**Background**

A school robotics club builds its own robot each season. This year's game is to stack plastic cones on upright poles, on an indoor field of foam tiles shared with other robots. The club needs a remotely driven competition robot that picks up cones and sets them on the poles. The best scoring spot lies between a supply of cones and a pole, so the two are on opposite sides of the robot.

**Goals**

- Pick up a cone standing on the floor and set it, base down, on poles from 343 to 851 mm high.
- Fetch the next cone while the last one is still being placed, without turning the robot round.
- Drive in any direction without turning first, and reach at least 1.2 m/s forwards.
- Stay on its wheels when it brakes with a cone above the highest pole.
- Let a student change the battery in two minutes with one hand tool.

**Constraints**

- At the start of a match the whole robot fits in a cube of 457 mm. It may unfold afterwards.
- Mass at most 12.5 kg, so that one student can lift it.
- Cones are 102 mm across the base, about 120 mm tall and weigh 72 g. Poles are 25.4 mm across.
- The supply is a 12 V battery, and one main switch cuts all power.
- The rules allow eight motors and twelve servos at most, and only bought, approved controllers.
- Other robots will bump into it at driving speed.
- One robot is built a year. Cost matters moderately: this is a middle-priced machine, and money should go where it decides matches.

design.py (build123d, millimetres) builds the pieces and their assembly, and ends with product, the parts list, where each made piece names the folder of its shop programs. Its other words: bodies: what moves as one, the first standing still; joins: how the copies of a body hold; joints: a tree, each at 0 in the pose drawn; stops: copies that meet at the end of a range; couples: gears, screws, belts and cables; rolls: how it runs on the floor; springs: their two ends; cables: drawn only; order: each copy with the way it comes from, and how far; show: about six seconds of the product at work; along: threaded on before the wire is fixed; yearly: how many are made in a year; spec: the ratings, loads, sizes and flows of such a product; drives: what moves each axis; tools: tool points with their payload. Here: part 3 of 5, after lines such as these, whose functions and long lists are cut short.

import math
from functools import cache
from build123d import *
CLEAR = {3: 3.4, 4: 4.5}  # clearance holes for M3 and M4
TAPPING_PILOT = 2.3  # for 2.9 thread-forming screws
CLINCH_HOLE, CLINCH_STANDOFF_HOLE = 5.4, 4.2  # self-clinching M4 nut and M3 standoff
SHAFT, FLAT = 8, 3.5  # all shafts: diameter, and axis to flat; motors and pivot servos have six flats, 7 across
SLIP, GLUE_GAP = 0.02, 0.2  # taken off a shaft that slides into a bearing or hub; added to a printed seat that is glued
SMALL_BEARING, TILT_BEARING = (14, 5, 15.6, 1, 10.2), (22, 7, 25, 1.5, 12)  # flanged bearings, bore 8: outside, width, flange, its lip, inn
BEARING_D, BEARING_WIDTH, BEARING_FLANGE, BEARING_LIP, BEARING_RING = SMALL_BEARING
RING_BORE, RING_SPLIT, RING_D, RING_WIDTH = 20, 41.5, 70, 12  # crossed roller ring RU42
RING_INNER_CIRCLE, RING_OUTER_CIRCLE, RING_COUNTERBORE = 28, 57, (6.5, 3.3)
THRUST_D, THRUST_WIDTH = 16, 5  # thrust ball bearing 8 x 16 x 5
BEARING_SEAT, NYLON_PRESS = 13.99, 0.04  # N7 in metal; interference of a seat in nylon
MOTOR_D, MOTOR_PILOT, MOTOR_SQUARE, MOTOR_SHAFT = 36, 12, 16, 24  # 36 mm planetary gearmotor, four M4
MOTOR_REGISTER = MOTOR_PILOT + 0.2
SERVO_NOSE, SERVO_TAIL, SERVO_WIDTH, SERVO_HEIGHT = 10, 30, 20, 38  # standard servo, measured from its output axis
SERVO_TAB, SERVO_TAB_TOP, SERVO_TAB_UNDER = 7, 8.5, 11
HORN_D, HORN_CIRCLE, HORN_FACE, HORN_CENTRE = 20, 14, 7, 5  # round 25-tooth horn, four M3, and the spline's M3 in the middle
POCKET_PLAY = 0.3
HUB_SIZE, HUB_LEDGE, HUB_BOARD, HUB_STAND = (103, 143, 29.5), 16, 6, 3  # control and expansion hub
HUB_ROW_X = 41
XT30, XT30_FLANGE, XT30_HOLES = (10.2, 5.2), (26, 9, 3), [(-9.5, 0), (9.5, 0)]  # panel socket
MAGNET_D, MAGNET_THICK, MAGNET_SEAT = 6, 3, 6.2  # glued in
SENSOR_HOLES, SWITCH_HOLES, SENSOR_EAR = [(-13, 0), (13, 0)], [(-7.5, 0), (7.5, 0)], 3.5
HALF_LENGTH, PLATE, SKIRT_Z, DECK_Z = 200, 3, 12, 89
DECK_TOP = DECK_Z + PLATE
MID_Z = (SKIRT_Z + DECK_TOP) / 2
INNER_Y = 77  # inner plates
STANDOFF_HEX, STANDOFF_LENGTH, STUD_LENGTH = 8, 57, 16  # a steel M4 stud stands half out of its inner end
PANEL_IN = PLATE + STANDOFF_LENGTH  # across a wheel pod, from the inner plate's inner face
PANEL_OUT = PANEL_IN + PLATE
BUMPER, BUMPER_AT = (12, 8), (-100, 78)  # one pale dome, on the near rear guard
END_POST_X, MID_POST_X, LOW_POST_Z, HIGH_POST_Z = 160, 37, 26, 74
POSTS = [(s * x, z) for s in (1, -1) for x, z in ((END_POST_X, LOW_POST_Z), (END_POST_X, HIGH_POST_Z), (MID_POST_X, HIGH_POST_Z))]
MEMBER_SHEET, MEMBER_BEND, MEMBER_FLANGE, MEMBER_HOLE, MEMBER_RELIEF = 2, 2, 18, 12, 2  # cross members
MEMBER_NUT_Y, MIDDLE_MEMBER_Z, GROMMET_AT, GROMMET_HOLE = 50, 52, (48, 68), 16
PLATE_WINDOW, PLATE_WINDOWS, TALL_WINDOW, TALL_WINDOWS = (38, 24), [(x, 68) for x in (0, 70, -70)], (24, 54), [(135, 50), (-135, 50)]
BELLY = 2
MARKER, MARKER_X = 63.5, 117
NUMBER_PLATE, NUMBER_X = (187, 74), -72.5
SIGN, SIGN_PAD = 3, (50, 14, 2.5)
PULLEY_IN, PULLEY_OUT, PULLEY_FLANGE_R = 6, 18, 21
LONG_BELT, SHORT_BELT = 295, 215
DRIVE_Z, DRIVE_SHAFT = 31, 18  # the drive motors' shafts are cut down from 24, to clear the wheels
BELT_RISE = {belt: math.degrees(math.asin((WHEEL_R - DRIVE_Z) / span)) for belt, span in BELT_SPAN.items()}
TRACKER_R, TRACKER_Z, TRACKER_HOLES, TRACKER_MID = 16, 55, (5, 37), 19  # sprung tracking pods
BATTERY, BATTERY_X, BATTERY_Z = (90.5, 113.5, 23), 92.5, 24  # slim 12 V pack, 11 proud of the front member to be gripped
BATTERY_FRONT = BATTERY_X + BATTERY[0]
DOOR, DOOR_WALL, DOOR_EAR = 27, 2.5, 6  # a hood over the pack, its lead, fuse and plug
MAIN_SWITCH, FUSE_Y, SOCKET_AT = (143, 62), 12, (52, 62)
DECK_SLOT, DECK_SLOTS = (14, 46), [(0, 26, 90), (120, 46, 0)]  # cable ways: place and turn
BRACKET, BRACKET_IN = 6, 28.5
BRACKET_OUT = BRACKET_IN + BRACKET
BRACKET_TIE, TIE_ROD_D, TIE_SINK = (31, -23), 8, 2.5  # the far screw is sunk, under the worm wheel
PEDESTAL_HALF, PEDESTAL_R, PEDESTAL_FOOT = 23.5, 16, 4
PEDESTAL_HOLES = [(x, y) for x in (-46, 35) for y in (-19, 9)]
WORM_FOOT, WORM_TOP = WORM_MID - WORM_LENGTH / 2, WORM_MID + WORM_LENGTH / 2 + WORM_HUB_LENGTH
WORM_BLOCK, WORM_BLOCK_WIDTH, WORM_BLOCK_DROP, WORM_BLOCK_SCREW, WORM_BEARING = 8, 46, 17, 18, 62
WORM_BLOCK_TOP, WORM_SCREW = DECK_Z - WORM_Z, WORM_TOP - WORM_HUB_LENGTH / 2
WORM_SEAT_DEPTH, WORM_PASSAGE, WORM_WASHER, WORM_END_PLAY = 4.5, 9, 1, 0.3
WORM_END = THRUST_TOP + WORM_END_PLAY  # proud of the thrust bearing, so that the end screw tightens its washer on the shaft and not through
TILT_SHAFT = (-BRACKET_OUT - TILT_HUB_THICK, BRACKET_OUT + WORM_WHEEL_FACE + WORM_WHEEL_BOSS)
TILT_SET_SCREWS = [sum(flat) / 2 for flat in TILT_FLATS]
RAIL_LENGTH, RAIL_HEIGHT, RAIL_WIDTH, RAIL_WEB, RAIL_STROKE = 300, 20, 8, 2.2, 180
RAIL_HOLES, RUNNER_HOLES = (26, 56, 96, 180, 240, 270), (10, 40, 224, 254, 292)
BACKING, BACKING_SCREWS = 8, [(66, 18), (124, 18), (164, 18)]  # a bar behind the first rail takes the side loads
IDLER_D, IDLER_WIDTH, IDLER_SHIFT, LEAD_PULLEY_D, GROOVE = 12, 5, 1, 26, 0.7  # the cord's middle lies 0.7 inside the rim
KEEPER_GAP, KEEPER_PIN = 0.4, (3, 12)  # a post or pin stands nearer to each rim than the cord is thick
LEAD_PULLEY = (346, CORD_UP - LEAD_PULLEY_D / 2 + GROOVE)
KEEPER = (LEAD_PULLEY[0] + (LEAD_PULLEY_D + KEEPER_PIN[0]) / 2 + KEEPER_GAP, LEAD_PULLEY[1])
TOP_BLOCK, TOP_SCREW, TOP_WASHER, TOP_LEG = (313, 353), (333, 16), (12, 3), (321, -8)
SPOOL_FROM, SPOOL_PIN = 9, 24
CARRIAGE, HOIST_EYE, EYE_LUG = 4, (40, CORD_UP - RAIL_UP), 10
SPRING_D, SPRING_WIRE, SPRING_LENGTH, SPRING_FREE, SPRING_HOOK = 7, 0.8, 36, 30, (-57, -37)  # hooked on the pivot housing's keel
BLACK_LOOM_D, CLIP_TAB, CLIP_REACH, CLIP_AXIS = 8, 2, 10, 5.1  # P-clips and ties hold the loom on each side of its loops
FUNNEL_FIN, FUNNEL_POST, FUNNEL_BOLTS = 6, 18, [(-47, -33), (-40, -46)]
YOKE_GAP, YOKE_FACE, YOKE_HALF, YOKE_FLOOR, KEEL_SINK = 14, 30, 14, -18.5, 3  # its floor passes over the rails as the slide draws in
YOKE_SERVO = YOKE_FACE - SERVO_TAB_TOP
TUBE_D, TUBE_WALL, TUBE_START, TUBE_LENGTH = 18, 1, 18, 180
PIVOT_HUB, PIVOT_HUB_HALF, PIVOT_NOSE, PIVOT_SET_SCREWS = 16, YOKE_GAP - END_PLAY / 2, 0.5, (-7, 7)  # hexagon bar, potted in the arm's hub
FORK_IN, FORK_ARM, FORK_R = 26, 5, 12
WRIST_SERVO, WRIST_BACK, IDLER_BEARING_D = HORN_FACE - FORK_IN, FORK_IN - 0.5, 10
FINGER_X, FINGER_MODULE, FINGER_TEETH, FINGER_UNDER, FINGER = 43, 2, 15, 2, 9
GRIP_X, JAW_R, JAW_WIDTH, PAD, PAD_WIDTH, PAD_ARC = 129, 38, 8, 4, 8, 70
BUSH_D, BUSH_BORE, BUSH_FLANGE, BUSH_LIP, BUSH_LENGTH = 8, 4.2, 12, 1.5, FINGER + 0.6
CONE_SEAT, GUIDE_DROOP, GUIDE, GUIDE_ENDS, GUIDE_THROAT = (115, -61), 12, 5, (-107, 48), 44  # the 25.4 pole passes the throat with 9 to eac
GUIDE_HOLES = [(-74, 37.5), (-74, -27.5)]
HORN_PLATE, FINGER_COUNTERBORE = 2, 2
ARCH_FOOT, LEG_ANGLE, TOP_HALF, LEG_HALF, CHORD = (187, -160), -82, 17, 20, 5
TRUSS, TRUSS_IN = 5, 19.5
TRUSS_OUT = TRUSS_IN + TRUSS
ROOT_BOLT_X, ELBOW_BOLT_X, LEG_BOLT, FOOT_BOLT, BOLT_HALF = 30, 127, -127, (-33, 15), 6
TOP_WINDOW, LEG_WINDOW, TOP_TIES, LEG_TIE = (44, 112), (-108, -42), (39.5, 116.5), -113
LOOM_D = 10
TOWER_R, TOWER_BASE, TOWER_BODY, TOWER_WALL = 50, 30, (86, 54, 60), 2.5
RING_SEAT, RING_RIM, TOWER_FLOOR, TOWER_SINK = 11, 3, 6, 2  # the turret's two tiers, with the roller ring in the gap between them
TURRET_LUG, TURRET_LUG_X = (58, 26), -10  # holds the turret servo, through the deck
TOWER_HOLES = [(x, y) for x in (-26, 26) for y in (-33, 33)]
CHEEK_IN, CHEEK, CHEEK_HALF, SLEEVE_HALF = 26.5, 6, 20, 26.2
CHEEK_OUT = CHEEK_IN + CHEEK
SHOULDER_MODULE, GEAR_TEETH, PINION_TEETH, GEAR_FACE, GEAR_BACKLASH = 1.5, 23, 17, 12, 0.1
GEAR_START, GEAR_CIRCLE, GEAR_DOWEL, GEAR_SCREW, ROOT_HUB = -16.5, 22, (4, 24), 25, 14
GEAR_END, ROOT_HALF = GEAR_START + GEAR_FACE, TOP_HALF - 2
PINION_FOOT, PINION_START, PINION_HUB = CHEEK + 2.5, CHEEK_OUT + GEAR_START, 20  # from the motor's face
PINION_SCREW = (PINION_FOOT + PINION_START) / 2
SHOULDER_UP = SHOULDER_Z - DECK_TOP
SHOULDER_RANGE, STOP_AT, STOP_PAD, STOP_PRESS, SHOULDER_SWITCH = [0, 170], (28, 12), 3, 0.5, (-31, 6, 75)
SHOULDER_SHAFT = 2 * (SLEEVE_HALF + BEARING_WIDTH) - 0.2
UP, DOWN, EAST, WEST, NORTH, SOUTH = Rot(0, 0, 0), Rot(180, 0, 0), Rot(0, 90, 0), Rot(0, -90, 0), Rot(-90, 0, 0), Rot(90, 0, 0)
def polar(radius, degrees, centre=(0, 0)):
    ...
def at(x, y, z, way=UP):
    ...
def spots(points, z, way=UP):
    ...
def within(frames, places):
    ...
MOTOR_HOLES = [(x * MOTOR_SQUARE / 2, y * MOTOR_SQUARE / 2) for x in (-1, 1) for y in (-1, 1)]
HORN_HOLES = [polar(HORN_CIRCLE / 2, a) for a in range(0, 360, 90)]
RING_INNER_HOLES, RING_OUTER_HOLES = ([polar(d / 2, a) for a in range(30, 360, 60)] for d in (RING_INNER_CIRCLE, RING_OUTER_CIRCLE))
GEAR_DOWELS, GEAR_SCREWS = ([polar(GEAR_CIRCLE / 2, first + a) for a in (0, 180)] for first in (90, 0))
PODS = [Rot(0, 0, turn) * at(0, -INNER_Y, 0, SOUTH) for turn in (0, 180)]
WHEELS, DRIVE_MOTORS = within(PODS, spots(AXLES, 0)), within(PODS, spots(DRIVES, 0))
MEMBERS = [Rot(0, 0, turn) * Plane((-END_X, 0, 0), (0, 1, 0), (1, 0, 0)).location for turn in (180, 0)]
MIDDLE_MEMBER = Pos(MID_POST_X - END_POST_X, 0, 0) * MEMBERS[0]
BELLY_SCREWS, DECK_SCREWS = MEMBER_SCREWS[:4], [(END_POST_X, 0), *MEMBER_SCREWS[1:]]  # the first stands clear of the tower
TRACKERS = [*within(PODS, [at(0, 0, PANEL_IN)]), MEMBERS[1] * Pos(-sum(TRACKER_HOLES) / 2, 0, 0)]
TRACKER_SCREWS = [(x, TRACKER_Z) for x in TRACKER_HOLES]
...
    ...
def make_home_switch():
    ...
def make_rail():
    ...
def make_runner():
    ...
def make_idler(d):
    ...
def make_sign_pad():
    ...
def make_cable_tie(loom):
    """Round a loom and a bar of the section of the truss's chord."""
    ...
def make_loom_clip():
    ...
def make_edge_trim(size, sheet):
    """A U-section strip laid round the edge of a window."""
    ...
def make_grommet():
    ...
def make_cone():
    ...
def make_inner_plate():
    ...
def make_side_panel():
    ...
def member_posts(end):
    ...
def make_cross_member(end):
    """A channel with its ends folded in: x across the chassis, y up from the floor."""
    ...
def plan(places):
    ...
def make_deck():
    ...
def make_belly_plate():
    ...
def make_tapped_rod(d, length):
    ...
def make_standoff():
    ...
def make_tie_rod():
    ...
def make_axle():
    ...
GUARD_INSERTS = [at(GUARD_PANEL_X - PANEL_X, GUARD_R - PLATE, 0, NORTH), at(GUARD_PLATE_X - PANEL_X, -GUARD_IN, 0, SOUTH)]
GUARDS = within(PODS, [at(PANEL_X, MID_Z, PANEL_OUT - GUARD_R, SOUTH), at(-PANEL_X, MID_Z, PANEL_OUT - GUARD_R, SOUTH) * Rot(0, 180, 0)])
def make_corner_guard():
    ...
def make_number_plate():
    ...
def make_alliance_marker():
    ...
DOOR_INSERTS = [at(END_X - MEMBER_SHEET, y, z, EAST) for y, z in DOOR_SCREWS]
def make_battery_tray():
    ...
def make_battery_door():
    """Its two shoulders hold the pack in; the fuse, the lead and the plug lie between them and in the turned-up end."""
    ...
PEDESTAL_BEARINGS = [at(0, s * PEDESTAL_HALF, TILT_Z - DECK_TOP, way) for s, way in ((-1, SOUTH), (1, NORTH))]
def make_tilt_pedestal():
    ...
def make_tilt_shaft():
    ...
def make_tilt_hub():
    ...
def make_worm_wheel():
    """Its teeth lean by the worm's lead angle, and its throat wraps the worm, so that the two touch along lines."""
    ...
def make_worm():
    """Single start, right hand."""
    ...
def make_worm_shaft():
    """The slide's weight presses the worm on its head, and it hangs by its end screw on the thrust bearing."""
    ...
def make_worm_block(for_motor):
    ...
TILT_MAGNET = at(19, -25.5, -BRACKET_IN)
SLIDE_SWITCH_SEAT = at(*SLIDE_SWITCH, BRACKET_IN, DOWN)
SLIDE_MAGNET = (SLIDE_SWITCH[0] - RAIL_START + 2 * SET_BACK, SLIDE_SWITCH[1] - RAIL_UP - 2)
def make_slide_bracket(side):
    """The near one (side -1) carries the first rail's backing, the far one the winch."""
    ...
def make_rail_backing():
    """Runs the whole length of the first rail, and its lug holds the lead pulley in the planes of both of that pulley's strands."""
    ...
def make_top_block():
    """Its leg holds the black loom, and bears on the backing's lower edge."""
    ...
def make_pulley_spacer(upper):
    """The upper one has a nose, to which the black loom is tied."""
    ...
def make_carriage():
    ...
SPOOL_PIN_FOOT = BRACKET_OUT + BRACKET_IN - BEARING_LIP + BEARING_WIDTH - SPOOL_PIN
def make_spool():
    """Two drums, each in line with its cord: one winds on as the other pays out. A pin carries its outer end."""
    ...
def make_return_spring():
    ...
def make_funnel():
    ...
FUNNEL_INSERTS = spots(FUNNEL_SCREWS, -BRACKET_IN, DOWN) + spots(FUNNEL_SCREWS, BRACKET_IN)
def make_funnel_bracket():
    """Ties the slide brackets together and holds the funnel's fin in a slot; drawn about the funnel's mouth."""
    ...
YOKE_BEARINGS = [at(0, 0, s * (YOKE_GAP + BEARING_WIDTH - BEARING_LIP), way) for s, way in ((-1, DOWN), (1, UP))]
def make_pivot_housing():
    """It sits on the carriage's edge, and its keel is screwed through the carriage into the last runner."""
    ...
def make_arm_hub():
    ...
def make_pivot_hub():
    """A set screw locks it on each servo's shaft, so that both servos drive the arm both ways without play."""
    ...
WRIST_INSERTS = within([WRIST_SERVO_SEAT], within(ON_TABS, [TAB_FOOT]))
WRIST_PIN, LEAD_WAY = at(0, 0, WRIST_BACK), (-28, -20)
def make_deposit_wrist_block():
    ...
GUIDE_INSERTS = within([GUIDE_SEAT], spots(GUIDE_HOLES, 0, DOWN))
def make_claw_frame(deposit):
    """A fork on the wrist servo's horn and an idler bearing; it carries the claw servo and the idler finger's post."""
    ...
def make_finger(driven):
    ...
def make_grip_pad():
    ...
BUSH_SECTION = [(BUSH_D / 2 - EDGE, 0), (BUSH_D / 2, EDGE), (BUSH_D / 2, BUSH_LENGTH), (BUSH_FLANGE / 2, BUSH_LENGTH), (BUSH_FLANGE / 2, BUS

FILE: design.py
@cache
def make_finger_bush():
    with BuildPart() as bush:
        revolve(outline([(0, 0), *BUSH_SECTION, (0, BUSH_LENGTH + BUSH_LIP)]), Axis.Z)
        bore([DOWN], BUSH_BORE, BUSH_LENGTH + BUSH_LIP)
    return bush.part


@cache
def make_guide_plate():
    """The cone stands on its two prongs. It is lowered over the pole, which passes the throat; the claw opens, and the plate draws out sideways."""
    tail, tip = GUIDE_ENDS
    half = [(tail, 20), (-86, 45), (-20, 45), (tip - 16, 52), (tip + 2, 40), (8, GUIDE_THROAT / 2), (0, GUIDE_THROAT / 2)]
    with BuildPart() as plate:
        with BuildSketch() as shape:
            Polygon(*half, *((x, -y) for x, y in reversed(half)), align=None)
            fillet(shape.vertices().filter_by(lambda v: abs(v.X) > 1), 4)
            holes([(0, 0)], GUIDE_THROAT)
            holes(GUIDE_HOLES, CLEAR[3])
        extrude(amount=-GUIDE)
    return plate.part


@cache
def make_horn_plate():
    with BuildPart() as plate:
        with BuildSketch():
            SlotOverall(28, 23)
            holes(HORN_HOLES + [(0, 0)], CLEAR[3])
        extrude(amount=HORN_PLATE)
    return plate.part


# ---- Intake arm
SHOULDER_BEARINGS = within([SHOULDER_AXIS], [at(0, 0, s * (SLEEVE_HALF + BEARING_WIDTH - BEARING_LIP), way) for s, way in ((1, UP), (-1, DOWN))])
SHOULDER_SWITCH_SEAT = at(*SHOULDER_SWITCH) * Rot(0, 0, 90)


RING_INSERTS = spots(RING_OUTER_HOLES, RING_SEAT)


@cache
def make_turret_base():
    """The lower tier: it centres the roller ring's outer race, and the turret servo hangs under it."""
    with BuildPart() as base:
        boss([UP], 2 * TOWER_R, RING_SEAT)
        chamfer(base.edges().group_by(Axis.Z)[-1], 1)
        boss([at(0, 0, RING_SEAT)], RING_D + 5, RING_RIM)
        with BuildSketch():
            with Locations((TURRET_LUG_X, 0)):
                RectangleRounded(*TURRET_LUG, 3)
        extrude(amount=TURRET_SERVO.position.Z - SERVO_TAB_TOP)
        bore([at(0, 0, RING_SEAT + RING_RIM)], RING_D + POCKET_PLAY, RING_RIM)
        lead_in([at(0, 0, RING_SEAT + RING_RIM)], RING_D + POCKET_PLAY, 0.6)
        bore([at(0, 0, RING_SEAT)], RING_SPLIT + 3, 1)
        bore([at(0, 0, RING_SEAT)], HORN_D + 0.6, RING_SEAT)
        servo_pocket([TURRET_SERVO], POCKET_PLAY, -SERVO_TAB_TOP)
        insert_holes(within([TURRET_SERVO], within(UNDER_TABS, [TAB_FOOT])) + RING_INSERTS, 3)
        bore(spots(TOWER_HOLES, RING_SEAT), CLEAR[4], RING_SEAT)
    return base.part


@cache
def make_intake_tower():
    """The upper tier: it is screwed to the roller ring's inner race, and its spigot reaches down to the turret servo's horn."""
    length, width, height = TOWER_BODY
    lid, race = TOWER_BASE - TOWER_FLOOR, RING_SEAT + RING_WIDTH
    with BuildPart() as tower:
        revolve(outline([*rod_section(RING_BORE - 0.2, RING_SEAT, race)[:3], (RING_BORE / 2 - 0.1, race), (RING_SPLIT / 2 - 2, race), (RING_SPLIT / 2 - 2, lid), (TOWER_R, lid), (TOWER_R, TOWER_BASE), (0, TOWER_BASE)]), Axis.Z)
        with BuildSketch(Plane.XY.offset(TOWER_BASE)):
            RectangleRounded(length, width, 10)
        extrude(amount=height - TOWER_BASE)
        fillet(tower.edges().group_by(Axis.Z)[-1], 3)
        with BuildSketch(Plane.XY.offset(TOWER_BASE)):
            RectangleRounded(length - 2 * TOWER_WALL, width - 2 * TOWER_WALL, 8)
        extrude(amount=height - TOWER_BASE - 4, mode=Mode.SUBTRACT)
        with BuildSketch(Plane.XZ.offset(CHEEK_IN), Plane.XZ.offset(-CHEEK_OUT)) as cheek:
            with Locations((0, lid)):
                Rectangle(2 * CHEEK_HALF, SHOULDER_UP + TOP_HALF - lid, align=(Align.CENTER, Align.MIN))
            fillet(cheek.vertices().group_by(Axis.Y)[-1], 8)
        extrude(amount=CHEEK)
        for x in (-15, 15):
            extrude(outline([(-CHEEK_OUT, TOWER_BASE), (-CHEEK_OUT - 6, TOWER_BASE), (-CHEEK_OUT, SHOULDER_UP - 14)], Plane.YZ.offset(x)), 2, both=True)  # ribs
        block(-CHEEK_HALF + 1, CHEEK_HALF - 1, -CHEEK_IN, CHEEK_IN, TOWER_BASE + 8, height, Mode.SUBTRACT)
        for pad in STOP_PADS:
            with Locations(pad):
                block(-6.5, 6.5, -6.5, 6.5, 0, pad.position.Z - height + 2)
        with Locations(SHOULDER_SWITCH_SEAT):
            block(-12, 12, -5.5, 5.5, height - 1 - SHOULDER_SWITCH[2], 0)
        bearing_seat(SHOULDER_BEARINGS, BEARING_WIDTH)
        bore(within(SHOULDER_BEARINGS, [DOWN]), BEARING_FLANGE + 1, CHEEK)
        bore([SHOULDER_MOTOR * DOWN], MOTOR_REGISTER, CHEEK)
        bore(within([SHOULDER_MOTOR], spots(MOTOR_HOLES, CHEEK)), CLEAR[4], CHEEK)
        bore(within([SHOULDER_MOTOR], spots(MOTOR_HOLES, 2 * CHEEK_OUT)), 8, CHEEK)  # ways in for the motor's screws
        bore(spots(RING_INNER_HOLES + HORN_HOLES, TOWER_BASE), CLEAR[3], TOWER_BASE)
        bore([at(0, 0, TOWER_BASE)], RING_INNER_CIRCLE + 7, TOWER_SINK)
        bore(within([SHOULDER_SWITCH_SEAT], spots(SWITCH_HOLES, 0)), TAPPING_PILOT, 7.5)
    return tower.part


@cache
def make_shoulder_shaft():
    return make_tapped_rod(SHAFT - SLIP, SHOULDER_SHAFT)


@cache
def make_shoulder_gear():
    """Two dowels and two screws hold it to the arch's root; its hub reaches through the far truss to the bearing."""
    with BuildPart() as gear:
        extrude(Pos(0, 0, GEAR_START) * gear_face(SHOULDER_MODULE, GEAR_TEETH, GEAR_BACKLASH), GEAR_FACE)
        boss([at(0, 0, GEAR_START, DOWN)], ROOT_HUB, TRUSS_OUT + GEAR_START)
        boss([at(0, 0, GEAR_START, DOWN)], BEARING_RING, SLEEVE_HALF + GEAR_START)
        bore([at(0, 0, GEAR_END)], SHAFT, SLEEVE_HALF)
        lead_in([at(0, 0, GEAR_END)], SHAFT)
        bore(spots(GEAR_DOWELS + GEAR_SCREWS, GEAR_END), 4, GEAR_FACE)
    return gear.part


GEAR_SCREW_SEAT = GEAR_START + 2 + GEAR_SCREW


@cache
def make_arch_root():
    """Hub and root spacer of the arch in one."""
    with BuildPart() as root:
        boss([at(0, 0, GEAR_END)], 2 * ROOT_HALF - 0.6, 0.5)
        boss([at(0, 0, GEAR_END + 0.5)], 2 * TOP_HALF - 1, TRUSS_IN - GEAR_END - 0.5)
        boss([UP], ROOT_HUB, TRUSS_OUT)
        boss([UP], BEARING_RING, SLEEVE_HALF)
        block(0, ROOT_BOLT_X, -ROOT_HALF, ROOT_HALF, GEAR_END + 0.5, TRUSS_IN)
        block(ROOT_BOLT_X - 5, ROOT_BOLT_X + 5, -ROOT_HALF, ROOT_HALF, -TRUSS_IN, TRUSS_IN)
        bore([at(0, 0, SLEEVE_HALF)], SHAFT + POCKET_PLAY, 2 * SLEEVE_HALF)
        bore(spots(GEAR_DOWELS, TRUSS_IN), GEAR_DOWEL[0] - NYLON_PRESS, TRUSS_IN - GEAR_END)
        bore(spots(GEAR_SCREWS, TRUSS_IN), CLEAR[4], TRUSS_IN - GEAR_END)
        bore(spots(GEAR_SCREWS, TRUSS_IN), 7.6, TRUSS_IN - GEAR_SCREW_SEAT)
        bore(within([Pos(ROOT_BOLT_X, 0)], spots(BOLT_PAIR, TRUSS_IN)), CLEAR[3], 2 * TRUSS_IN)
        bore([SHOULDER_MAGNET], MAGNET_SEAT, MAGNET_THICK)
    return root.part


@cache
def make_shoulder_pinion():
    """The hexagon carries the torque, and a set screw takes up its play."""
    with BuildPart() as pinion:
        extrude(Pos(0, 0, PINION_START) * gear_face(SHOULDER_MODULE, PINION_TEETH, GEAR_BACKLASH), GEAR_FACE)
        boss([at(0, 0, PINION_FOOT)], PINION_HUB, PINION_START - PINION_FOOT)
        hex_bore(PINION_FOOT, PINION_START + GEAR_FACE)
        bore([at(0, PINION_HUB / 2, PINION_SCREW, NORTH)], 4, PINION_HUB / 2)
    return pinion.part


def lattice(start, end, half):
    """Six windows between two chords, round a cross and a middle post."""
    length, depth = end - start, 2 * (half - CHORD)
    with BuildSketch() as windows:
        with Locations(((start + end) / 2, 0)):
            Rectangle(length, depth)
            Rectangle(3.5, depth, mode=Mode.SUBTRACT)
            for side in (-1, 1):
                Rectangle(2 * length, 3.5, rotation=side * math.degrees(math.atan2(depth, length)), mode=Mode.SUBTRACT)
        fillet(windows.vertices(), 0.8)
    return windows.sketch


@cache
def make_truss(side):
    """The near one (side 1) lets the wrist servo's horn through, the far one carries the idler bearing's screw."""
    slope = math.radians(LEG_ANGLE)
    knee = [(ARCH_FOOT[0] + (s * TOP_HALF - ARCH_FOOT[1]) / math.tan(slope) - s * LEG_HALF / math.sin(slope), s * TOP_HALF) for s in (1, -1)]
    windows = [lattice(*TOP_WINDOW, TOP_HALF), LEG * lattice(*LEG_WINDOW, LEG_HALF)]
    with BuildPart() as truss:
        with BuildSketch(Plane.XY.offset(side * TRUSS_IN)) as shape:
            Polygon((0, TOP_HALF), (0, -TOP_HALF), knee[1], polar(LEG_HALF, LEG_ANGLE - 90, ARCH_FOOT), polar(LEG_HALF, LEG_ANGLE + 90, ARCH_FOOT), knee[0], align=None)
            fillet(shape.vertices().sort_by_distance((*knee[0], 0))[0], 10)
            fillet(shape.vertices().sort_by_distance((*knee[1], 0))[0], 3)
            Circle(TOP_HALF)
            with Locations(ARCH_FOOT):
                Circle(LEG_HALF)
            add(windows, mode=Mode.SUBTRACT)
            holes([(0, 0)], ROOT_HUB + 0.4)
            holes(plan(ARCH_BOLTS), CLEAR[3])
            if side > 0:
                holes([ARCH_FOOT], HORN_D + 2)
                with Locations(*within(TIES, [Pos(0, -CHORD - 1)])):
                    Rectangle(4.2, 2, mode=Mode.SUBTRACT)
        extrude(amount=side * TRUSS)
        if side < 0:
            boss([LEG * DOWN * WRIST_PIN * DOWN], HORN_D, WRIST_BACK - TRUSS_OUT)
            insert_holes([LEG * DOWN * WRIST_PIN], 3)
    return truss.part


@cache
def make_cross_spacer():
    with BuildPart() as spacer:
        with BuildSketch():
            RectangleRounded(9, 28, 3)
            holes(BOLT_PAIR, CLEAR[3])
        extrude(amount=TRUSS_IN, both=True)
    return spacer.part


@cache
def make_intake_servo_block():
    with BuildPart() as servo_block:
        with BuildSketch():
            Circle(LEG_HALF)
            Rectangle(SERVO_TAIL + SERVO_TAB + 4, 2 * LEG_HALF, align=(Align.MAX, Align.CENTER))
            holes(FOOT_BOLTS, CLEAR[3])
        extrude(amount=TRUSS_IN, both=True)
        block(-SERVO_TAIL - SERVO_TAB - 1, LEG_HALF, -9, 9, -TRUSS_IN, WRIST_SERVO + SERVO_TAB_UNDER, Mode.SUBTRACT)
        servo_pocket([WRIST_SERVO_SEAT], 1, -SERVO_HEIGHT - 1)
        block(*LEAD_WAY, 0, 15, -TRUSS_IN, TRUSS_IN, Mode.SUBTRACT)  # open from the pocket's mouth, for the servo's lead, which leaves behind the leg
        block(*LEAD_WAY, 0, LEG_HALF, 8, TRUSS_IN, Mode.SUBTRACT)
        insert_holes(WRIST_INSERTS, 3)
    return servo_block.part


# ---- Where every copy stands
def lifted(places, height):
    return within(places, [Pos(0, 0, height)])


def turned_over(places, depth=0):
    return within(places, [at(0, 0, -depth, DOWN)])


TILT_HUB_SEAT, WORM_WHEEL_SEAT = TILT_AXIS * Pos(0, 0, TILT_SHAFT[0]), TILT_AXIS * Pos(0, 0, BRACKET_OUT)
HUB_ROWS = [Pos(-HUB_ROW_X, 0, 0), Pos(HUB_ROW_X, 0, 0)]
DRIVE_FINGERS, IDLER_FINGERS = within(CLAWS, [DRIVE_FINGER]), within(CLAWS, [IDLER_FINGER])
WRIST_SERVOS, CLAW_SERVOS, PIVOT_SERVOS = within(WRISTS, [WRIST_SERVO_SEAT]), within(CLAWS, [CLAW_SERVO_SEAT]), within([YOKE], YOKE_SERVOS)
SERVO_SCREWS = within(WRIST_SERVOS, ON_TABS) + within(CLAW_SERVOS + PIVOT_SERVOS + [TOWER * TURRET_SERVO], UNDER_TABS)
ARM_MOTORS = [WORM, SLIDE * WINCH_MOTOR, TOWER * SHOULDER_MOTOR]
FLANGED = [*within(WHEELS, [at(0, 0, PLATE), at(0, 0, PANEL_IN, DOWN)]), WORM_BLOCKS[1] * DOWN, SLIDE * SPOOL_BEARING, *within([YOKE], YOKE_BEARINGS), *within([TOWER], SHOULDER_BEARINGS)]
IDLERS = [*within(SPACERS, [SPACER_IDLER]), SLIDE * at(*LEAD_PULLEY, RAIL_SIDE)]
HOME_SWITCHES = [PEDESTAL * TILT_SWITCH, SLIDE * SLIDE_SWITCH_SEAT, TOWER * SHOULDER_SWITCH_SEAT]
MEMBER_NUTS = [at(x, y, DECK_Z - MEMBER_SHEET, DOWN) for x, y in DECK_SCREWS] + spots(BELLY_SCREWS, SKIRT_Z + MEMBER_SHEET)
SHAFT_ENDS = [ARCH * at(0, 0, s * (SLEEVE_HALF + BEARING_WIDTH), way) for s, way in ((1, UP), (-1, DOWN))]
CLAMPS = [ARM * CLAMP_SCREWS[0], DEPOSIT_WRIST * CLAMP_SCREWS[1]]
CLIPS = [SLIDE * BRACKET_CLIP, SLIDE * TOP_CLIP, YOKE * YOKE_CLIP, DEPOSIT_WRIST * WRIST_CLIP]
LOOM_TIES = within(SPACERS[1::2], [SPACER_TIE])
ROLLER_RING = TOWER * Pos(0, 0, RING_SEAT)
SPRING_EYE = YOKE * at(SPRING_HOOK[0] - EYE_LUG / 2, SPRING_HOOK[1], SPRING_SIDE, WEST)

PLACES = {
    "Inner plate": PODS,
    "Side panel": lifted(PODS, PANEL_IN),
    "Cross member": MEMBERS,
    "Middle cross member": [MIDDLE_MEMBER],
    "Deck": [Pos(0, 0, DECK_Z)],
    "Belly plate": [Pos(0, 0, SKIRT_Z - BELLY)],
    "Standoff": within(PODS, spots(POSTS, PLATE)),
    "Corner guard": GUARDS,
    "Bumper": [at(-HALF_LENGTH, *BUMPER_AT, WEST)],
    "Number plate": within(PODS, [at(NUMBER_X, MID_Z + 1, PANEL_OUT + SIGN_PAD[2])]),
    "Alliance marker": within(PODS, [at(MARKER_X, MID_Z, PANEL_OUT + SIGN_PAD[2])]),
    "Hook-and-loop pad": within(PODS, [*(at(NUMBER_X + x, MID_Z, PANEL_OUT) * Rot(0, 0, 90) for x in (-58, 58)), *(at(MARKER_X, MID_Z + z, PANEL_OUT) for z in (-22, 22))]),
    "Axle": WHEELS,
    "Right mecanum wheel": WHEELS[0::2],
    "Left mecanum wheel": WHEELS[1::2],
    "Right wheel roller": within(WHEELS[0::2], roller_places(1)),
    "Left wheel roller": within(WHEELS[1::2], roller_places(-1)),
    "Wheel pulley": WHEELS,
    "Motor pulley": DRIVE_MOTORS,
    "Long belt": within(DRIVE_MOTORS[0::2], [Rot(0, 0, BELT_RISE[LONG_BELT])]),
    "Short belt": within(DRIVE_MOTORS[1::2], [Rot(0, 0, 180 - BELT_RISE[SHORT_BELT])]),
    "Drive motor": DRIVE_MOTORS,
    "Drive motor shaft": DRIVE_MOTORS,
    "Bearing outer ring": FLANGED,
    "Bearing inner ring": FLANGED,
    "Tracking pod": TRACKERS,
    "Tracking wheel": within(TRACKERS, [Pos(0, TRACKER_R, -TRACKER_MID)]),
    "Battery tray": [UP],
    "Battery door": MEMBERS[:1],
    "Battery": [Pos(BATTERY_X, 0, BATTERY_Z)],
    "Main switch": [Pos(*MAIN_SWITCH, DECK_TOP)],
    "Fuse holder": [Pos(BATTERY_FRONT, FUSE_Y, BATTERY_Z)],
    "Battery socket": [SOCKET],
    "Battery plug": [SOCKET],
    "Grommet": within(MEMBERS, [Pos(*GROMMET_AT)]),
    "Window trim": within(PODS, spots(PLATE_WINDOWS[:1], 0)),
    "Deck trim": CABLE_WAYS,
    "Camera": MEMBERS[:1],
    "Control hub": HUBS[:1],
    "Control hub board": HUBS[:1],
    "Control hub motor plugs": within(HUBS[:1], HUB_ROWS[:1]),
    "Control hub signal plugs": within(HUBS[:1], HUB_ROWS[1:]),
    "Expansion hub": HUBS[1:],
    "Expansion hub board": HUBS[1:],
    "Expansion hub motor plugs": within(HUBS[1:], HUB_ROWS[:1]),
    "Expansion hub signal plugs": within(HUBS[1:], HUB_ROWS[1:]),
    "Servo power module": MODULES,
    "Tilt pedestal": [PEDESTAL],
    "Tilt bearing outer ring": within([PEDESTAL], PEDESTAL_BEARINGS),
    "Tilt bearing inner ring": within([PEDESTAL], PEDESTAL_BEARINGS),
    "Tilt shaft": [TILT_AXIS],
    "Tilt hub": [TILT_HUB_SEAT],
    "Worm wheel": [WORM_WHEEL_SEAT],
    "Worm": [WORM],
    "Worm shaft": [WORM],
    "Worm spacer": [WORM],

    "Worm motor mount": WORM_BLOCKS[:1],
    "Worm bearing block": WORM_BLOCKS[1:],
    "Thrust bearing race": lifted(WORM_BLOCKS[1:], WORM_BLOCK),
    "Thrust bearing runner": lifted(WORM_BLOCKS[1:], WORM_BLOCK),
    "Tilt motor": ARM_MOTORS[:1],
    "Tilt motor shaft": ARM_MOTORS[:1],
    "Near slide bracket": [SLIDE],
    "Far slide bracket": [SLIDE],
    "Tie rod": [SLIDE * at(*BRACKET_TIE, -BRACKET_IN)],
    "Winch motor": ARM_MOTORS[1:2],
    "Winch motor shaft": ARM_MOTORS[1:2],
    "Spool": ARM_MOTORS[1:2],
    "Spool pin": lifted(ARM_MOTORS[1:2], SPOOL_PIN_FOOT),
    "Rail backing": lifted([SLIDE], -BRACKET_IN),
    "Keeper pin": [SLIDE * at(*KEEPER, RAIL_SIDE + IDLER_WIDTH - KEEPER_PIN[1])],
    "Slide rail": RAILS,
    "Slide runner": RUNNERS,
    "Top block": [SLIDE],
    "Top washer": [SLIDE * at(*TOP_SCREW, -BRACKET_OUT, DOWN)],
    "Pulley spacer": SPACERS[0::2],
    "Loom spacer": SPACERS[1::2],
    "Cord idler": IDLERS[:4],
    "Lead pulley": IDLERS[4:],
    "Carriage": [CARRIER],
    "Return spring": [SPRING_EYE],
    "Funnel bracket": [FUNNEL],
    "Funnel": [FUNNEL],
    "Colour sensor": [FUNNEL * FUNNEL_EYE],
    "Pivot housing": [YOKE],
    "Pivot servo": PIVOT_SERVOS,
    "Pivot servo shaft": [ARM * Pos(0, 0, -YOKE_SERVO), ARM * Pos(0, 0, YOKE_SERVO) * Rot(0, 180, 0)],
    "Arm hub": [ARM],
    "Pivot hub": [ARM],
    "Deposit tube": [ARM * at(TUBE_START, 0, 0, EAST)],
    "Deposit wrist block": [DEPOSIT_WRIST],
    "Deposit head": [HEAD],
    "Guide plate": [HEAD * GUIDE_SEAT],
    "Cone": [HEAD * GUIDE_SEAT],
    "Servo": WRIST_SERVOS + CLAW_SERVOS + [TOWER * TURRET_SERVO],
    "Servo horn": within(CLAWS, [WRIST_SERVO_SEAT]) + CLAW_SERVOS + [TOWER * TURRET_SERVO],
    "Wrist bearing outer ring": lifted(CLAWS, FORK_IN),
    "Wrist bearing inner ring": lifted(CLAWS, FORK_IN),
    "Drive finger": DRIVE_FINGERS,
    "Idler finger": IDLER_FINGERS,
    "Grip pad": lifted(DRIVE_FINGERS + IDLER_FINGERS, (FINGER - PAD_WIDTH) / 2),
    "Finger bush": within(CLAWS, [FINGER_POST]),
    "Turret base": [TOWER],
    "Turret bearing outer ring": [ROLLER_RING],
    "Turret bearing inner ring": [ROLLER_RING],
    "Intake tower": [TOWER],
    "Shoulder motor": ARM_MOTORS[2:],
    "Shoulder motor shaft": [PINION],
    "Shoulder pinion": [PINION],
    "Shoulder gear": [ARCH],
    "Arch root": [ARCH],
    "Gear dowel": within([ARCH], spots(GEAR_DOWELS, GEAR_START)),
    "Shoulder shaft": lifted([ARCH], -SHOULDER_SHAFT / 2),
    "Stop pad": within([TOWER], STOP_PADS),
    "Near truss": [ARCH],
    "Far truss": [ARCH],
    "Cross spacer": within([ARCH], CROSS_SPACERS),
    "Intake servo block": [INTAKE_WRIST],
    "Intake wrist housing": [INTAKE_CLAW],
    "Horn plate": turned_over([INTAKE_CLAW], FORK_IN + FORK_ARM),
    "Distance sensor": [INTAKE_CLAW * CLAW_EYE],
    "Cable tie": lifted(within([ARCH], TIES), TRUSS_IN + TRUSS / 2),
    "Loom tie": LOOM_TIES,
    "Loom clip": CLIPS,
    "Home switch": HOME_SWITCHES,
    "Magnet": lifted([SLIDE * TILT_MAGNET, CARRIER * at(*SLIDE_MAGNET, CARRIAGE), ARCH * SHOULDER_MAGNET], -MAGNET_THICK),
    "Flange clinch nut": [member * at(s * (INNER_Y - MEMBER_SHEET), z, MEMBER_HOLE, way)
                          for member, end in zip([*MEMBERS, MIDDLE_MEMBER], (True, True, False)) for z in member_posts(end) for s, way in ((1, WEST), (-1, EAST))],
    "Standoff nut": [at(-MID_POST_X, s * INNER_Y, HIGH_POST_Z, way) for s, way in ((-1, NORTH), (1, SOUTH))],
    "Standoff stud, thread lock": within(PODS, spots(POSTS, PLATE - STUD_LENGTH / 2, DOWN)),
    "Panel screw": within(PODS, spots(POSTS, PANEL_OUT)),
    "Guard screw": lifted(within(GUARDS, GUARD_INSERTS), PLATE),
    "Guard insert": within(GUARDS, GUARD_INSERTS),
    "Drive motor screw, thread lock": within(DRIVE_MOTORS, spots(MOTOR_HOLES, PLATE)),
    "Wheel screw, thread lock": within(WHEELS, spots(MOTOR_HOLES, PULLEY_IN + 3, DOWN)),
    "Pulley set screw, thread lock": within(WHEELS + DRIVE_MOTORS, [at(0, FLAT + 8, (PULLEY_IN + PULLEY_OUT) / 2, NORTH)]),
    "Pod screw": within(TRACKERS[:2], spots(TRACKER_SCREWS, PLATE)) + within(MEMBERS[::-1], spots(MEMBER_MOUNT, MEMBER_SHEET)),
    "Deck screw": spots(DECK_SCREWS, DECK_TOP) + spots(BELLY_SCREWS, SKIRT_Z - BELLY, DOWN),
    "Clinch nut": MEMBER_NUTS + turned_over(within([PEDESTAL], spots(PEDESTAL_HOLES, 0)) + within([TOWER], spots(TOWER_HOLES, 0)), PLATE),
    "Clinch standoff": lifted(HUB_FEET, -PLATE - HUB_STAND),
    "Hub screw": lifted(HUB_FEET, HUB_LEDGE),
    "Socket screw": within([SOCKET], spots(XT30_HOLES, MEMBER_SHEET)),
    "Tray screw": spots(TRAY_SCREWS, SKIRT_Z - BELLY, DOWN),
    "Door screw": lifted(DOOR_INSERTS, MEMBER_SHEET + DOOR_EAR),
    "Tray insert": DOOR_INSERTS + spots(TRAY_SCREWS, SKIRT_Z, DOWN),
    "Tilt motor screw, thread lock": within([WORM], spots(MOTOR_HOLES, WORM_BLOCK)),
    "Arm motor screw, nylon patch": within(ARM_MOTORS[1:], spots(MOTOR_HOLES, BRACKET)),
    "Shaft end screw, thread lock": lifted(SHAFT_ENDS, 0.8) + lifted([WORM], WORM_END + WORM_WASHER),
    "Shaft washer": SHAFT_ENDS,
    "Worm washer": lifted([WORM], WORM_END),
    "Worm block screw, thread lock": lifted(within(WORM_BLOCKS, WORM_BLOCK_HOLES), PLATE),
    "Pedestal screw": within([PEDESTAL], spots(PEDESTAL_HOLES, PEDESTAL_FOOT)),
    "Pinion set screw, thread lock": [PINION * at(0, FLAT + 6, PINION_SCREW, NORTH)],
    "Hub set screw, thread lock": [WORM * at(0, FLAT + 4, WORM_SCREW, NORTH), *(TILT_AXIS * at(0, FLAT + 4, z, NORTH) for z in TILT_SET_SCREWS),
                                   *(ARM * at(0, FLAT + 4, z, NORTH) for z in PIVOT_SET_SCREWS)],
    "Bracket screw, nylon patch": within([TILT_AXIS], [*spots(MOTOR_HOLES, -BRACKET_IN), *spots(MOTOR_HOLES, BRACKET_IN, DOWN)]),
    "Tie screw": within([SLIDE], [at(*BRACKET_TIE, -BRACKET_OUT, DOWN), at(*BRACKET_TIE, BRACKET_OUT - TIE_SINK)]),
    "Backing screw, nylon patch": within([SLIDE], spots(BACKING_SCREWS, -BRACKET_OUT, DOWN)),
    "Top screw, nylon patch": [SLIDE * at(*TOP_SCREW, -BRACKET_OUT - TOP_WASHER[1], DOWN)],
    "Rail screw": within(RAILS[:1], [at(x, 0, RAIL_WEB) for x in RAIL_HOLES]),
    "Stack screw": within(RAILS[1:], spots(STACK_HOLES, RAIL_WEB)),
    "Idler screw, nylon patch": lifted(IDLERS, IDLER_WIDTH),
    "Idler insert": IDLERS[:4],
    "Carriage screw": within([CARRIER], [at(x, 0, CARRIAGE) for x in RUNNER_HOLES[:3]]),
    "Keel screw, nylon patch": within([YOKE], spots(KEEL_HOLES, YOKE_FACE - KEEL_SINK)),
    "Funnel bracket screw": lifted(within([SLIDE], FUNNEL_INSERTS), BRACKET),
    "Funnel bracket insert": within([SLIDE], FUNNEL_INSERTS),
    "Funnel bolt": [FUNNEL * at(x, -FUNNEL_POST / 2, z, SOUTH) for x, z in FUNNEL_BOLTS],
    "Servo screw": SERVO_SCREWS,
    "Servo insert": within(SERVO_SCREWS, [TAB_FOOT]),
    "Clamp screw": CLAMPS,
    "Clamp insert": within(CLAMPS, [CLAMP_INSERT]),
    "Clip screw": lifted(CLIPS, CLIP_TAB),
    "Clip insert": CLIPS,
    "Head horn screw, thread lock": within([HEAD], spots(HORN_HOLES, -FORK_IN - FORK_ARM, DOWN)),
    "Horn screw, thread lock": within([INTAKE_CLAW], spots(HORN_HOLES, -FORK_IN - FORK_ARM - HORN_PLATE, DOWN)) + within(DRIVE_FINGERS, spots(HORN_HOLES, FINGER - FINGER_COUNTERBORE)),
    "Spline screw, thread lock": turned_over([INTAKE_CLAW], FORK_IN + FORK_ARM + HORN_PLATE),
    "Finger spline screw, thread lock": lifted(DRIVE_FINGERS, FINGER),
    "Wrist pin screw, nylon patch": lifted(WRISTS, FORK_IN + 4),
    "Wrist washer": lifted(WRISTS, WRIST_BACK),
    "Wrist insert": lifted(WRISTS, WRIST_BACK),
    "Finger screw, thread lock": lifted(within(CLAWS, [FINGER_POST]), BUSH_LENGTH + BUSH_LIP),
    "Finger insert": within(CLAWS, [FINGER_POST]),
    "Guide screw": lifted(within([HEAD], GUIDE_INSERTS), GUIDE),
    "Guide insert": within([HEAD], GUIDE_INSERTS),
    "Tower screw, nylon patch": within([TOWER], spots(TOWER_HOLES, RING_SEAT)),
    "Turret insert": within([TOWER], RING_INSERTS),
    "Outer race screw": within([ROLLER_RING], spots(RING_OUTER_HOLES, RING_WIDTH - RING_COUNTERBORE[1])),
    "Inner race screw, nylon patch": within([TOWER], spots(RING_INNER_HOLES, TOWER_BASE - TOWER_SINK)),
    "Turret horn screw, nylon patch": within([TOWER], spots(HORN_HOLES, TOWER_BASE - TOWER_SINK)),
    "Gear screw, nylon patch": within([ARCH], spots(GEAR_SCREWS, GEAR_SCREW_SEAT)),
    "Arch bolt": lifted(within([ARCH], ARCH_BOLTS), TRUSS_OUT),
    "Lock nut": turned_over(within([ARCH], ARCH_BOLTS), TRUSS_OUT) + [FUNNEL * at(x, FUNNEL_POST / 2, z, NORTH) for x, z in FUNNEL_BOLTS],
    "Sensor screw": within(HOME_SWITCHES, spots(SWITCH_HOLES, SENSOR_EAR)) + within([FUNNEL * FUNNEL_EYE, INTAKE_CLAW * CLAW_EYE], spots(SENSOR_HOLES, SENSOR_EAR)),
}

if __name__ == "__main__":
    assembly = Compound(children=[
        *[place * make_inner_plate() for place in PLACES["Inner plate"]],  # Inner plate
        *[place * make_side_panel() for place in PLACES["Side panel"]],  # Side panel
        *[place * make_cross_member(True) for place in PLACES["Cross member"]],  # Cross member
        *[place * make_cross_member(False) for place in PLACES["Middle cross member"]],  # Middle cross member
        *[place * make_deck() for place in PLACES["Deck"]],  # Deck
        *[place * make_belly_plate() for place in PLACES["Belly plate"]],  # Belly plate
        *[place * make_standoff() for place in PLACES["Standoff"]],  # Standoff
        *[place * make_corner_guard() for place in PLACES["Corner guard"]],  # Corner guard
        *[place * make_bumper() for place in PLACES["Bumper"]],  # Bumper
        *[place * make_number_plate() for place in PLACES["Number plate"]],  # Number plate
        *[place * make_alliance_marker() for place in PLACES["Alliance marker"]],  # Alliance marker
        *[place * make_sign_pad() for place in PLACES["Hook-and-loop pad"]],  # Hook-and-loop pad
        *[place * make_axle() for place in PLACES["Axle"]],  # Axle
        *[place * make_wheel_frame(1) for place in PLACES["Right mecanum wheel"]],  # Right mecanum wheel
        *[place * make_wheel_frame(-1) for place in PLACES["Left mecanum wheel"]],  # Left mecanum wheel
        *[place * make_roller() for place in PLACES["Right wheel roller"]],  # Right wheel roller
        *[place * make_roller() for place in PLACES["Left wheel roller"]],  # Left wheel roller
        *[place * make_pulley(True) for place in PLACES["Wheel pulley"]],  # Wheel pulley
        *[place * make_pulley(False) for place in PLACES["Motor pulley"]],  # Motor pulley
        *[place * make_belt(LONG_BELT) for place in PLACES["Long belt"]],  # Long belt
        *[place * make_belt(SHORT_BELT) for place in PLACES["Short belt"]],  # Short belt
        *[place * make_gearmotor(2) for place in PLACES["Drive motor"]],  # Drive motor
        *[place * make_motor_shaft(DRIVE_SHAFT) for place in PLACES["Drive motor shaft"]],  # Drive motor shaft
        *[place * make_bearing_outer(SMALL_BEARING) for place in PLACES["Bearing outer ring"]],  # Bearing outer ring
        *[place * make_bearing_inner(SMALL_BEARING) for place in PLACES["Bearing inner ring"]],  # Bearing inner ring
        *[place * make_tracking_pod() for place in PLACES["Tracking pod"]],  # Tracking pod
        *[place * make_tracking_wheel() for place in PLACES["Tracking wheel"]],  # Tracking wheel
        *[place * make_battery_tray() for place in PLACES["Battery tray"]],  # Battery tray
        *[place * make_battery_door() for place in PLACES["Battery door"]],  # Battery door
        *[place * make_battery() for place in PLACES["Battery"]],  # Battery
        *[place * make_main_switch() for place in PLACES["Main switch"]],  # Main switch
        *[place * make_fuse_holder() for place in PLACES["Fuse holder"]],  # Fuse holder
        *[place * make_battery_connector(False) for place in PLACES["Battery socket"]],  # Battery socket
        *[place * make_battery_connector(True) for place in PLACES["Battery plug"]],  # Battery plug
        *[place * make_grommet() for place in PLACES["Grommet"]],  # Grommet
        *[place * make_edge_trim(PLATE_WINDOW, PLATE) for place in PLACES["Window trim"]],  # Window trim
        *[place * make_edge_trim(DECK_SLOT, PLATE) for place in PLACES["Deck trim"]],  # Deck trim
        *[place * make_camera() for place in PLACES["Camera"]],  # Camera
        *[place * make_hub_case() for place in PLACES["Control hub"]],  # Control hub
        *[place * make_hub_board(True) for place in PLACES["Control hub board"]],  # Control hub board
        *[place * make_socket_row(10) for place in PLACES["Control hub motor plugs"]],  # Control hub motor plugs
        *[place * make_socket_row(14) for place in PLACES["Control hub signal plugs"]],  # Control hub signal plugs
        *[place * make_hub_case() for place in PLACES["Expansion hub"]],  # Expansion hub
        *[place * make_hub_board(False) for place in PLACES["Expansion hub board"]],  # Expansion hub board
        *[place * make_socket_row(10) for place in PLACES["Expansion hub motor plugs"]],  # Expansion hub motor plugs
        *[place * make_socket_row(14) for place in PLACES["Expansion hub signal plugs"]],  # Expansion hub signal plugs
        *[place * make_servo_module() for place in PLACES["Servo power module"]],  # Servo power module
        *[place * make_tilt_pedestal() for place in PLACES["Tilt pedestal"]],  # Tilt pedestal
        *[place * make_bearing_outer(TILT_BEARING) for place in PLACES["Tilt bearing outer ring"]],  # Tilt bearing outer ring
        *[place * make_bearing_inner(TILT_BEARING) for place in PLACES["Tilt bearing inner ring"]],  # Tilt bearing inner ring
        *[place * make_tilt_shaft() for place in PLACES["Tilt shaft"]],  # Tilt shaft
        *[place * make_tilt_hub() for place in PLACES["Tilt hub"]],  # Tilt hub
        *[place * make_worm_wheel() for place in PLACES["Worm wheel"]],  # Worm wheel
        *[place * make_worm() for place in PLACES["Worm"]],  # Worm
        *[place * make_worm_shaft() for place in PLACES["Worm shaft"]],  # Worm shaft
        *[place * make_ring(10, SHAFT + 0.1, WORM_TOP, WORM_BEARING - BEARING_LIP) for place in PLACES["Worm spacer"]],  # Worm spacer
        *[place * make_worm_block(True) for place in PLACES["Worm motor mount"]],  # Worm motor mount
        *[place * make_worm_block(False) for place in PLACES["Worm bearing block"]],  # Worm bearing block
        *[place * make_ring(THRUST_D, SHAFT + 0.2, 0, THRUST_WIDTH / 2) for place in PLACES["Thrust bearing race"]],  # Thrust bearing race
        *[place * make_ring(THRUST_D - 0.2, SHAFT, THRUST_WIDTH / 2 + 0.05, THRUST_WIDTH) for place in PLACES["Thrust bearing runner"]],  # Thrust bearing runner
        *[place * make_gearmotor(1) for place in PLACES["Tilt motor"]],  # Tilt motor
        *[place * make_motor_shaft(DRIVE_SHAFT) for place in PLACES["Tilt motor shaft"]],  # Tilt motor shaft
        *[place * make_slide_bracket(-1) for place in PLACES["Near slide bracket"]],  # Near slide bracket
        *[place * make_slide_bracket(1) for place in PLACES["Far slide bracket"]],  # Far slide bracket
        *[place * make_tie_rod() for place in PLACES["Tie rod"]],  # Tie rod
        *[place * make_gearmotor(2) for place in PLACES["Winch motor"]],  # Winch motor
        *[place * make_motor_shaft(MOTOR_SHAFT) for place in PLACES["Winch motor shaft"]],  # Winch motor shaft
        *[place * make_spool() for place in PLACES["Spool"]],  # Spool
        *[place * make_dowel(SHAFT, SPOOL_PIN) for place in PLACES["Spool pin"]],  # Spool pin
        *[place * make_rail_backing() for place in PLACES["Rail backing"]],  # Rail backing
        *[place * make_dowel(*KEEPER_PIN) for place in PLACES["Keeper pin"]],  # Keeper pin
        *[place * make_rail() for place in PLACES["Slide rail"]],  # Slide rail
        *[place * make_runner() for place in PLACES["Slide runner"]],  # Slide runner
        *[place * make_top_block() for place in PLACES["Top block"]],  # Top block
        *[place * make_ring(TOP_WASHER[0], 4.3, 0, TOP_WASHER[1]) for place in PLACES["Top washer"]],  # Top washer
        *[place * make_pulley_spacer(False) for place in PLACES["Pulley spacer"]],  # Pulley spacer
        *[place * make_pulley_spacer(True) for place in PLACES["Loom spacer"]],  # Loom spacer
        *[place * make_idler(IDLER_D) for place in PLACES["Cord idler"]],  # Cord idler
        *[place * make_idler(LEAD_PULLEY_D) for place in PLACES["Lead pulley"]],  # Lead pulley
        *[place * make_carriage() for place in PLACES["Carriage"]],  # Carriage
        *[place * make_return_spring() for place in PLACES["Return spring"]],  # Return spring
        *[place * make_funnel_bracket() for place in PLACES["Funnel bracket"]],  # Funnel bracket
        *[place * make_funnel() for place in PLACES["Funnel"]],  # Funnel
        *[place * make_sensor(True) for place in PLACES["Colour sensor"]],  # Colour sensor
        *[place * make_pivot_housing() for place in PLACES["Pivot housing"]],  # Pivot housing
        *[place * make_servo() for place in PLACES["Pivot servo"]],  # Pivot servo
        *[place * make_servo_shaft() for place in PLACES["Pivot servo shaft"]],  # Pivot servo shaft
        *[place * make_arm_hub() for place in PLACES["Arm hub"]],  # Arm hub
        *[place * make_pivot_hub() for place in PLACES["Pivot hub"]],  # Pivot hub
        *[place * make_ring(TUBE_D, TUBE_D - 2 * TUBE_WALL, 0, TUBE_LENGTH) for place in PLACES["Deposit tube"]],  # Deposit tube
        *[place * make_deposit_wrist_block() for place in PLACES["Deposit wrist block"]],  # Deposit wrist block
        *[place * make_claw_frame(True) for place in PLACES["Deposit head"]],  # Deposit head
        *[place * make_guide_plate() for place in PLACES["Guide plate"]],  # Guide plate
        *[place * make_cone() for place in PLACES["Cone"]],  # Cone
        *[place * make_servo() for place in PLACES["Servo"]],  # Servo
        *[place * make_servo_horn() for place in PLACES["Servo horn"]],  # Servo horn
        *[place * make_ring(IDLER_BEARING_D, 5.3, 0, 4) for place in PLACES["Wrist bearing outer ring"]],  # Wrist bearing outer ring
        *[place * make_ring(5.2, 3, 0, 4) for place in PLACES["Wrist bearing inner ring"]],  # Wrist bearing inner ring
        *[place * make_finger(True) for place in PLACES["Drive finger"]],  # Drive finger
        *[place * make_finger(False) for place in PLACES["Idler finger"]],  # Idler finger
        *[place * make_grip_pad() for place in PLACES["Grip pad"]],  # Grip pad
        *[place * make_finger_bush() for place in PLACES["Finger bush"]],  # Finger bush
        *[place * make_turret_base() for place in PLACES["Turret base"]],  # Turret base
        *[place * make_roller_ring(False) for place in PLACES["Turret bearing outer ring"]],  # Turret bearing outer ring
        *[place * make_roller_ring(True) for place in PLACES["Turret bearing inner ring"]],  # Turret bearing inner ring
        *[place * make_intake_tower() for place in PLACES["Intake tower"]],  # Intake tower
        *[place * make_gearmotor(3) for place in PLACES["Shoulder motor"]],  # Shoulder motor
        *[place * make_motor_shaft(MOTOR_SHAFT) for place in PLACES["Shoulder motor shaft"]],  # Shoulder motor shaft
        *[place * make_shoulder_pinion() for place in PLACES["Shoulder pinion"]],  # Shoulder pinion
        *[place * make_shoulder_gear() for place in PLACES["Shoulder gear"]],  # Shoulder gear
        *[place * make_arch_root() for place in PLACES["Arch root"]],  # Arch root
        *[place * make_dowel(*GEAR_DOWEL) for place in PLACES["Gear dowel"]],  # Gear dowel
        *[place * make_shoulder_shaft() for place in PLACES["Shoulder shaft"]],  # Shoulder shaft
        *[place * make_stop_pad() for place in PLACES["Stop pad"]],  # Stop pad
        *[place * make_truss(1) for place in PLACES["Near truss"]],  # Near truss
        *[place * make_truss(-1) for place in PLACES["Far truss"]],  # Far truss
        *[place * make_cross_spacer() for place in PLACES["Cross spacer"]],  # Cross spacer
        *[place * make_intake_servo_block() for place in PLACES["Intake servo block"]],  # Intake servo block
        *[place * make_claw_frame(False) for place in PLACES["Intake wrist housing"]],  # Intake wrist housing
        *[place * make_horn_plate() for place in PLACES["Horn plate"]],  # Horn plate
        *[place * make_sensor(False) for place in PLACES["Distance sensor"]],  # Distance sensor
        *[place * make_cable_tie(LOOM_D) for place in PLACES["Cable tie"]],  # Cable tie
        *[place * make_cable_tie(BLACK_LOOM_D) for place in PLACES["Loom tie"]],  # Loom tie
        *[place * make_loom_clip() for place in PLACES["Loom clip"]],  # Loom clip
        *[place * make_home_switch() for place in PLACES["Home switch"]],  # Home switch
        *[place * make_magnet() for place in PLACES["Magnet"]],  # Magnet
        *[place * make_clinch_nut() for place in PLACES["Flange clinch nut"]],  # Flange clinch nut
        *[place * make_lock_nut(4) for place in PLACES["Standoff nut"]],  # Standoff nut
        *[place * make_set_screw(STUD_LENGTH) for place in PLACES["Standoff stud, thread lock"]],  # Standoff stud, thread lock
        *[place * make_button_screw(4, 12) for place in PLACES["Panel screw"]],  # Panel screw
        *[place * make_button_screw(4, 8) for place in PLACES["Guard screw"]],  # Guard screw
        *[place * make_insert(4) for place in PLACES["Guard insert"]],  # Guard insert
        *[place * make_button_screw(4, 10) for place in PLACES["Drive motor screw, thread lock"]],  # Drive motor screw, thread lock
        *[place * make_button_screw(4, 16) for place in PLACES["Wheel screw, thread lock"]],  # Wheel screw, thread lock
        *[place * make_set_screw(8) for place in PLACES["Pulley set screw, thread lock"]],  # Pulley set screw, thread lock
        *[place * make_button_screw(4, 10) for place in PLACES["Pod screw"]],  # Pod screw
        *[place * make_button_screw(4, 8) for place in PLACES["Deck screw"]],  # Deck screw
        *[place * make_clinch_nut() for place in PLACES["Clinch nut"]],  # Clinch nut
        *[place * make_ring(CLINCH_STANDOFF_HOLE, 3, 0, PLATE + HUB_STAND) for place in PLACES["Clinch standoff"]],  # Clinch standoff
        *[place * make_cap_screw(3, 20) for place in PLACES["Hub screw"]],  # Hub screw
        *[place * make_button_screw(3, 6) for place in PLACES["Socket screw"]],  # Socket screw
        *[place * make_button_screw(3, 8) for place in PLACES["Tray screw"]],  # Tray screw
        *[place * make_button_screw(3, 12) for place in PLACES["Door screw"]],  # Door screw
        *[place * make_insert(3) for place in PLACES["Tray insert"]],  # Tray insert
        *[place * make_button_screw(4, 16) for place in PLACES["Tilt motor screw, thread lock"]],  # Tilt motor screw, thread lock
        *[place * make_button_screw(4, 12) for place in PLACES["Arm motor screw, nylon patch"]],  # Arm motor screw, nylon patch
        *[place * make_button_screw(4, 10) for place in PLACES["Shaft end screw, thread lock"]],  # Shaft end screw, thread lock
        *[place * make_ring(9, 4.3, 0, 0.8) for place in PLACES["Shaft washer"]],  # Shaft washer
        *[place * make_ring(12, 4.3, 0, WORM_WASHER) for place in PLACES["Worm washer"]],  # Worm washer
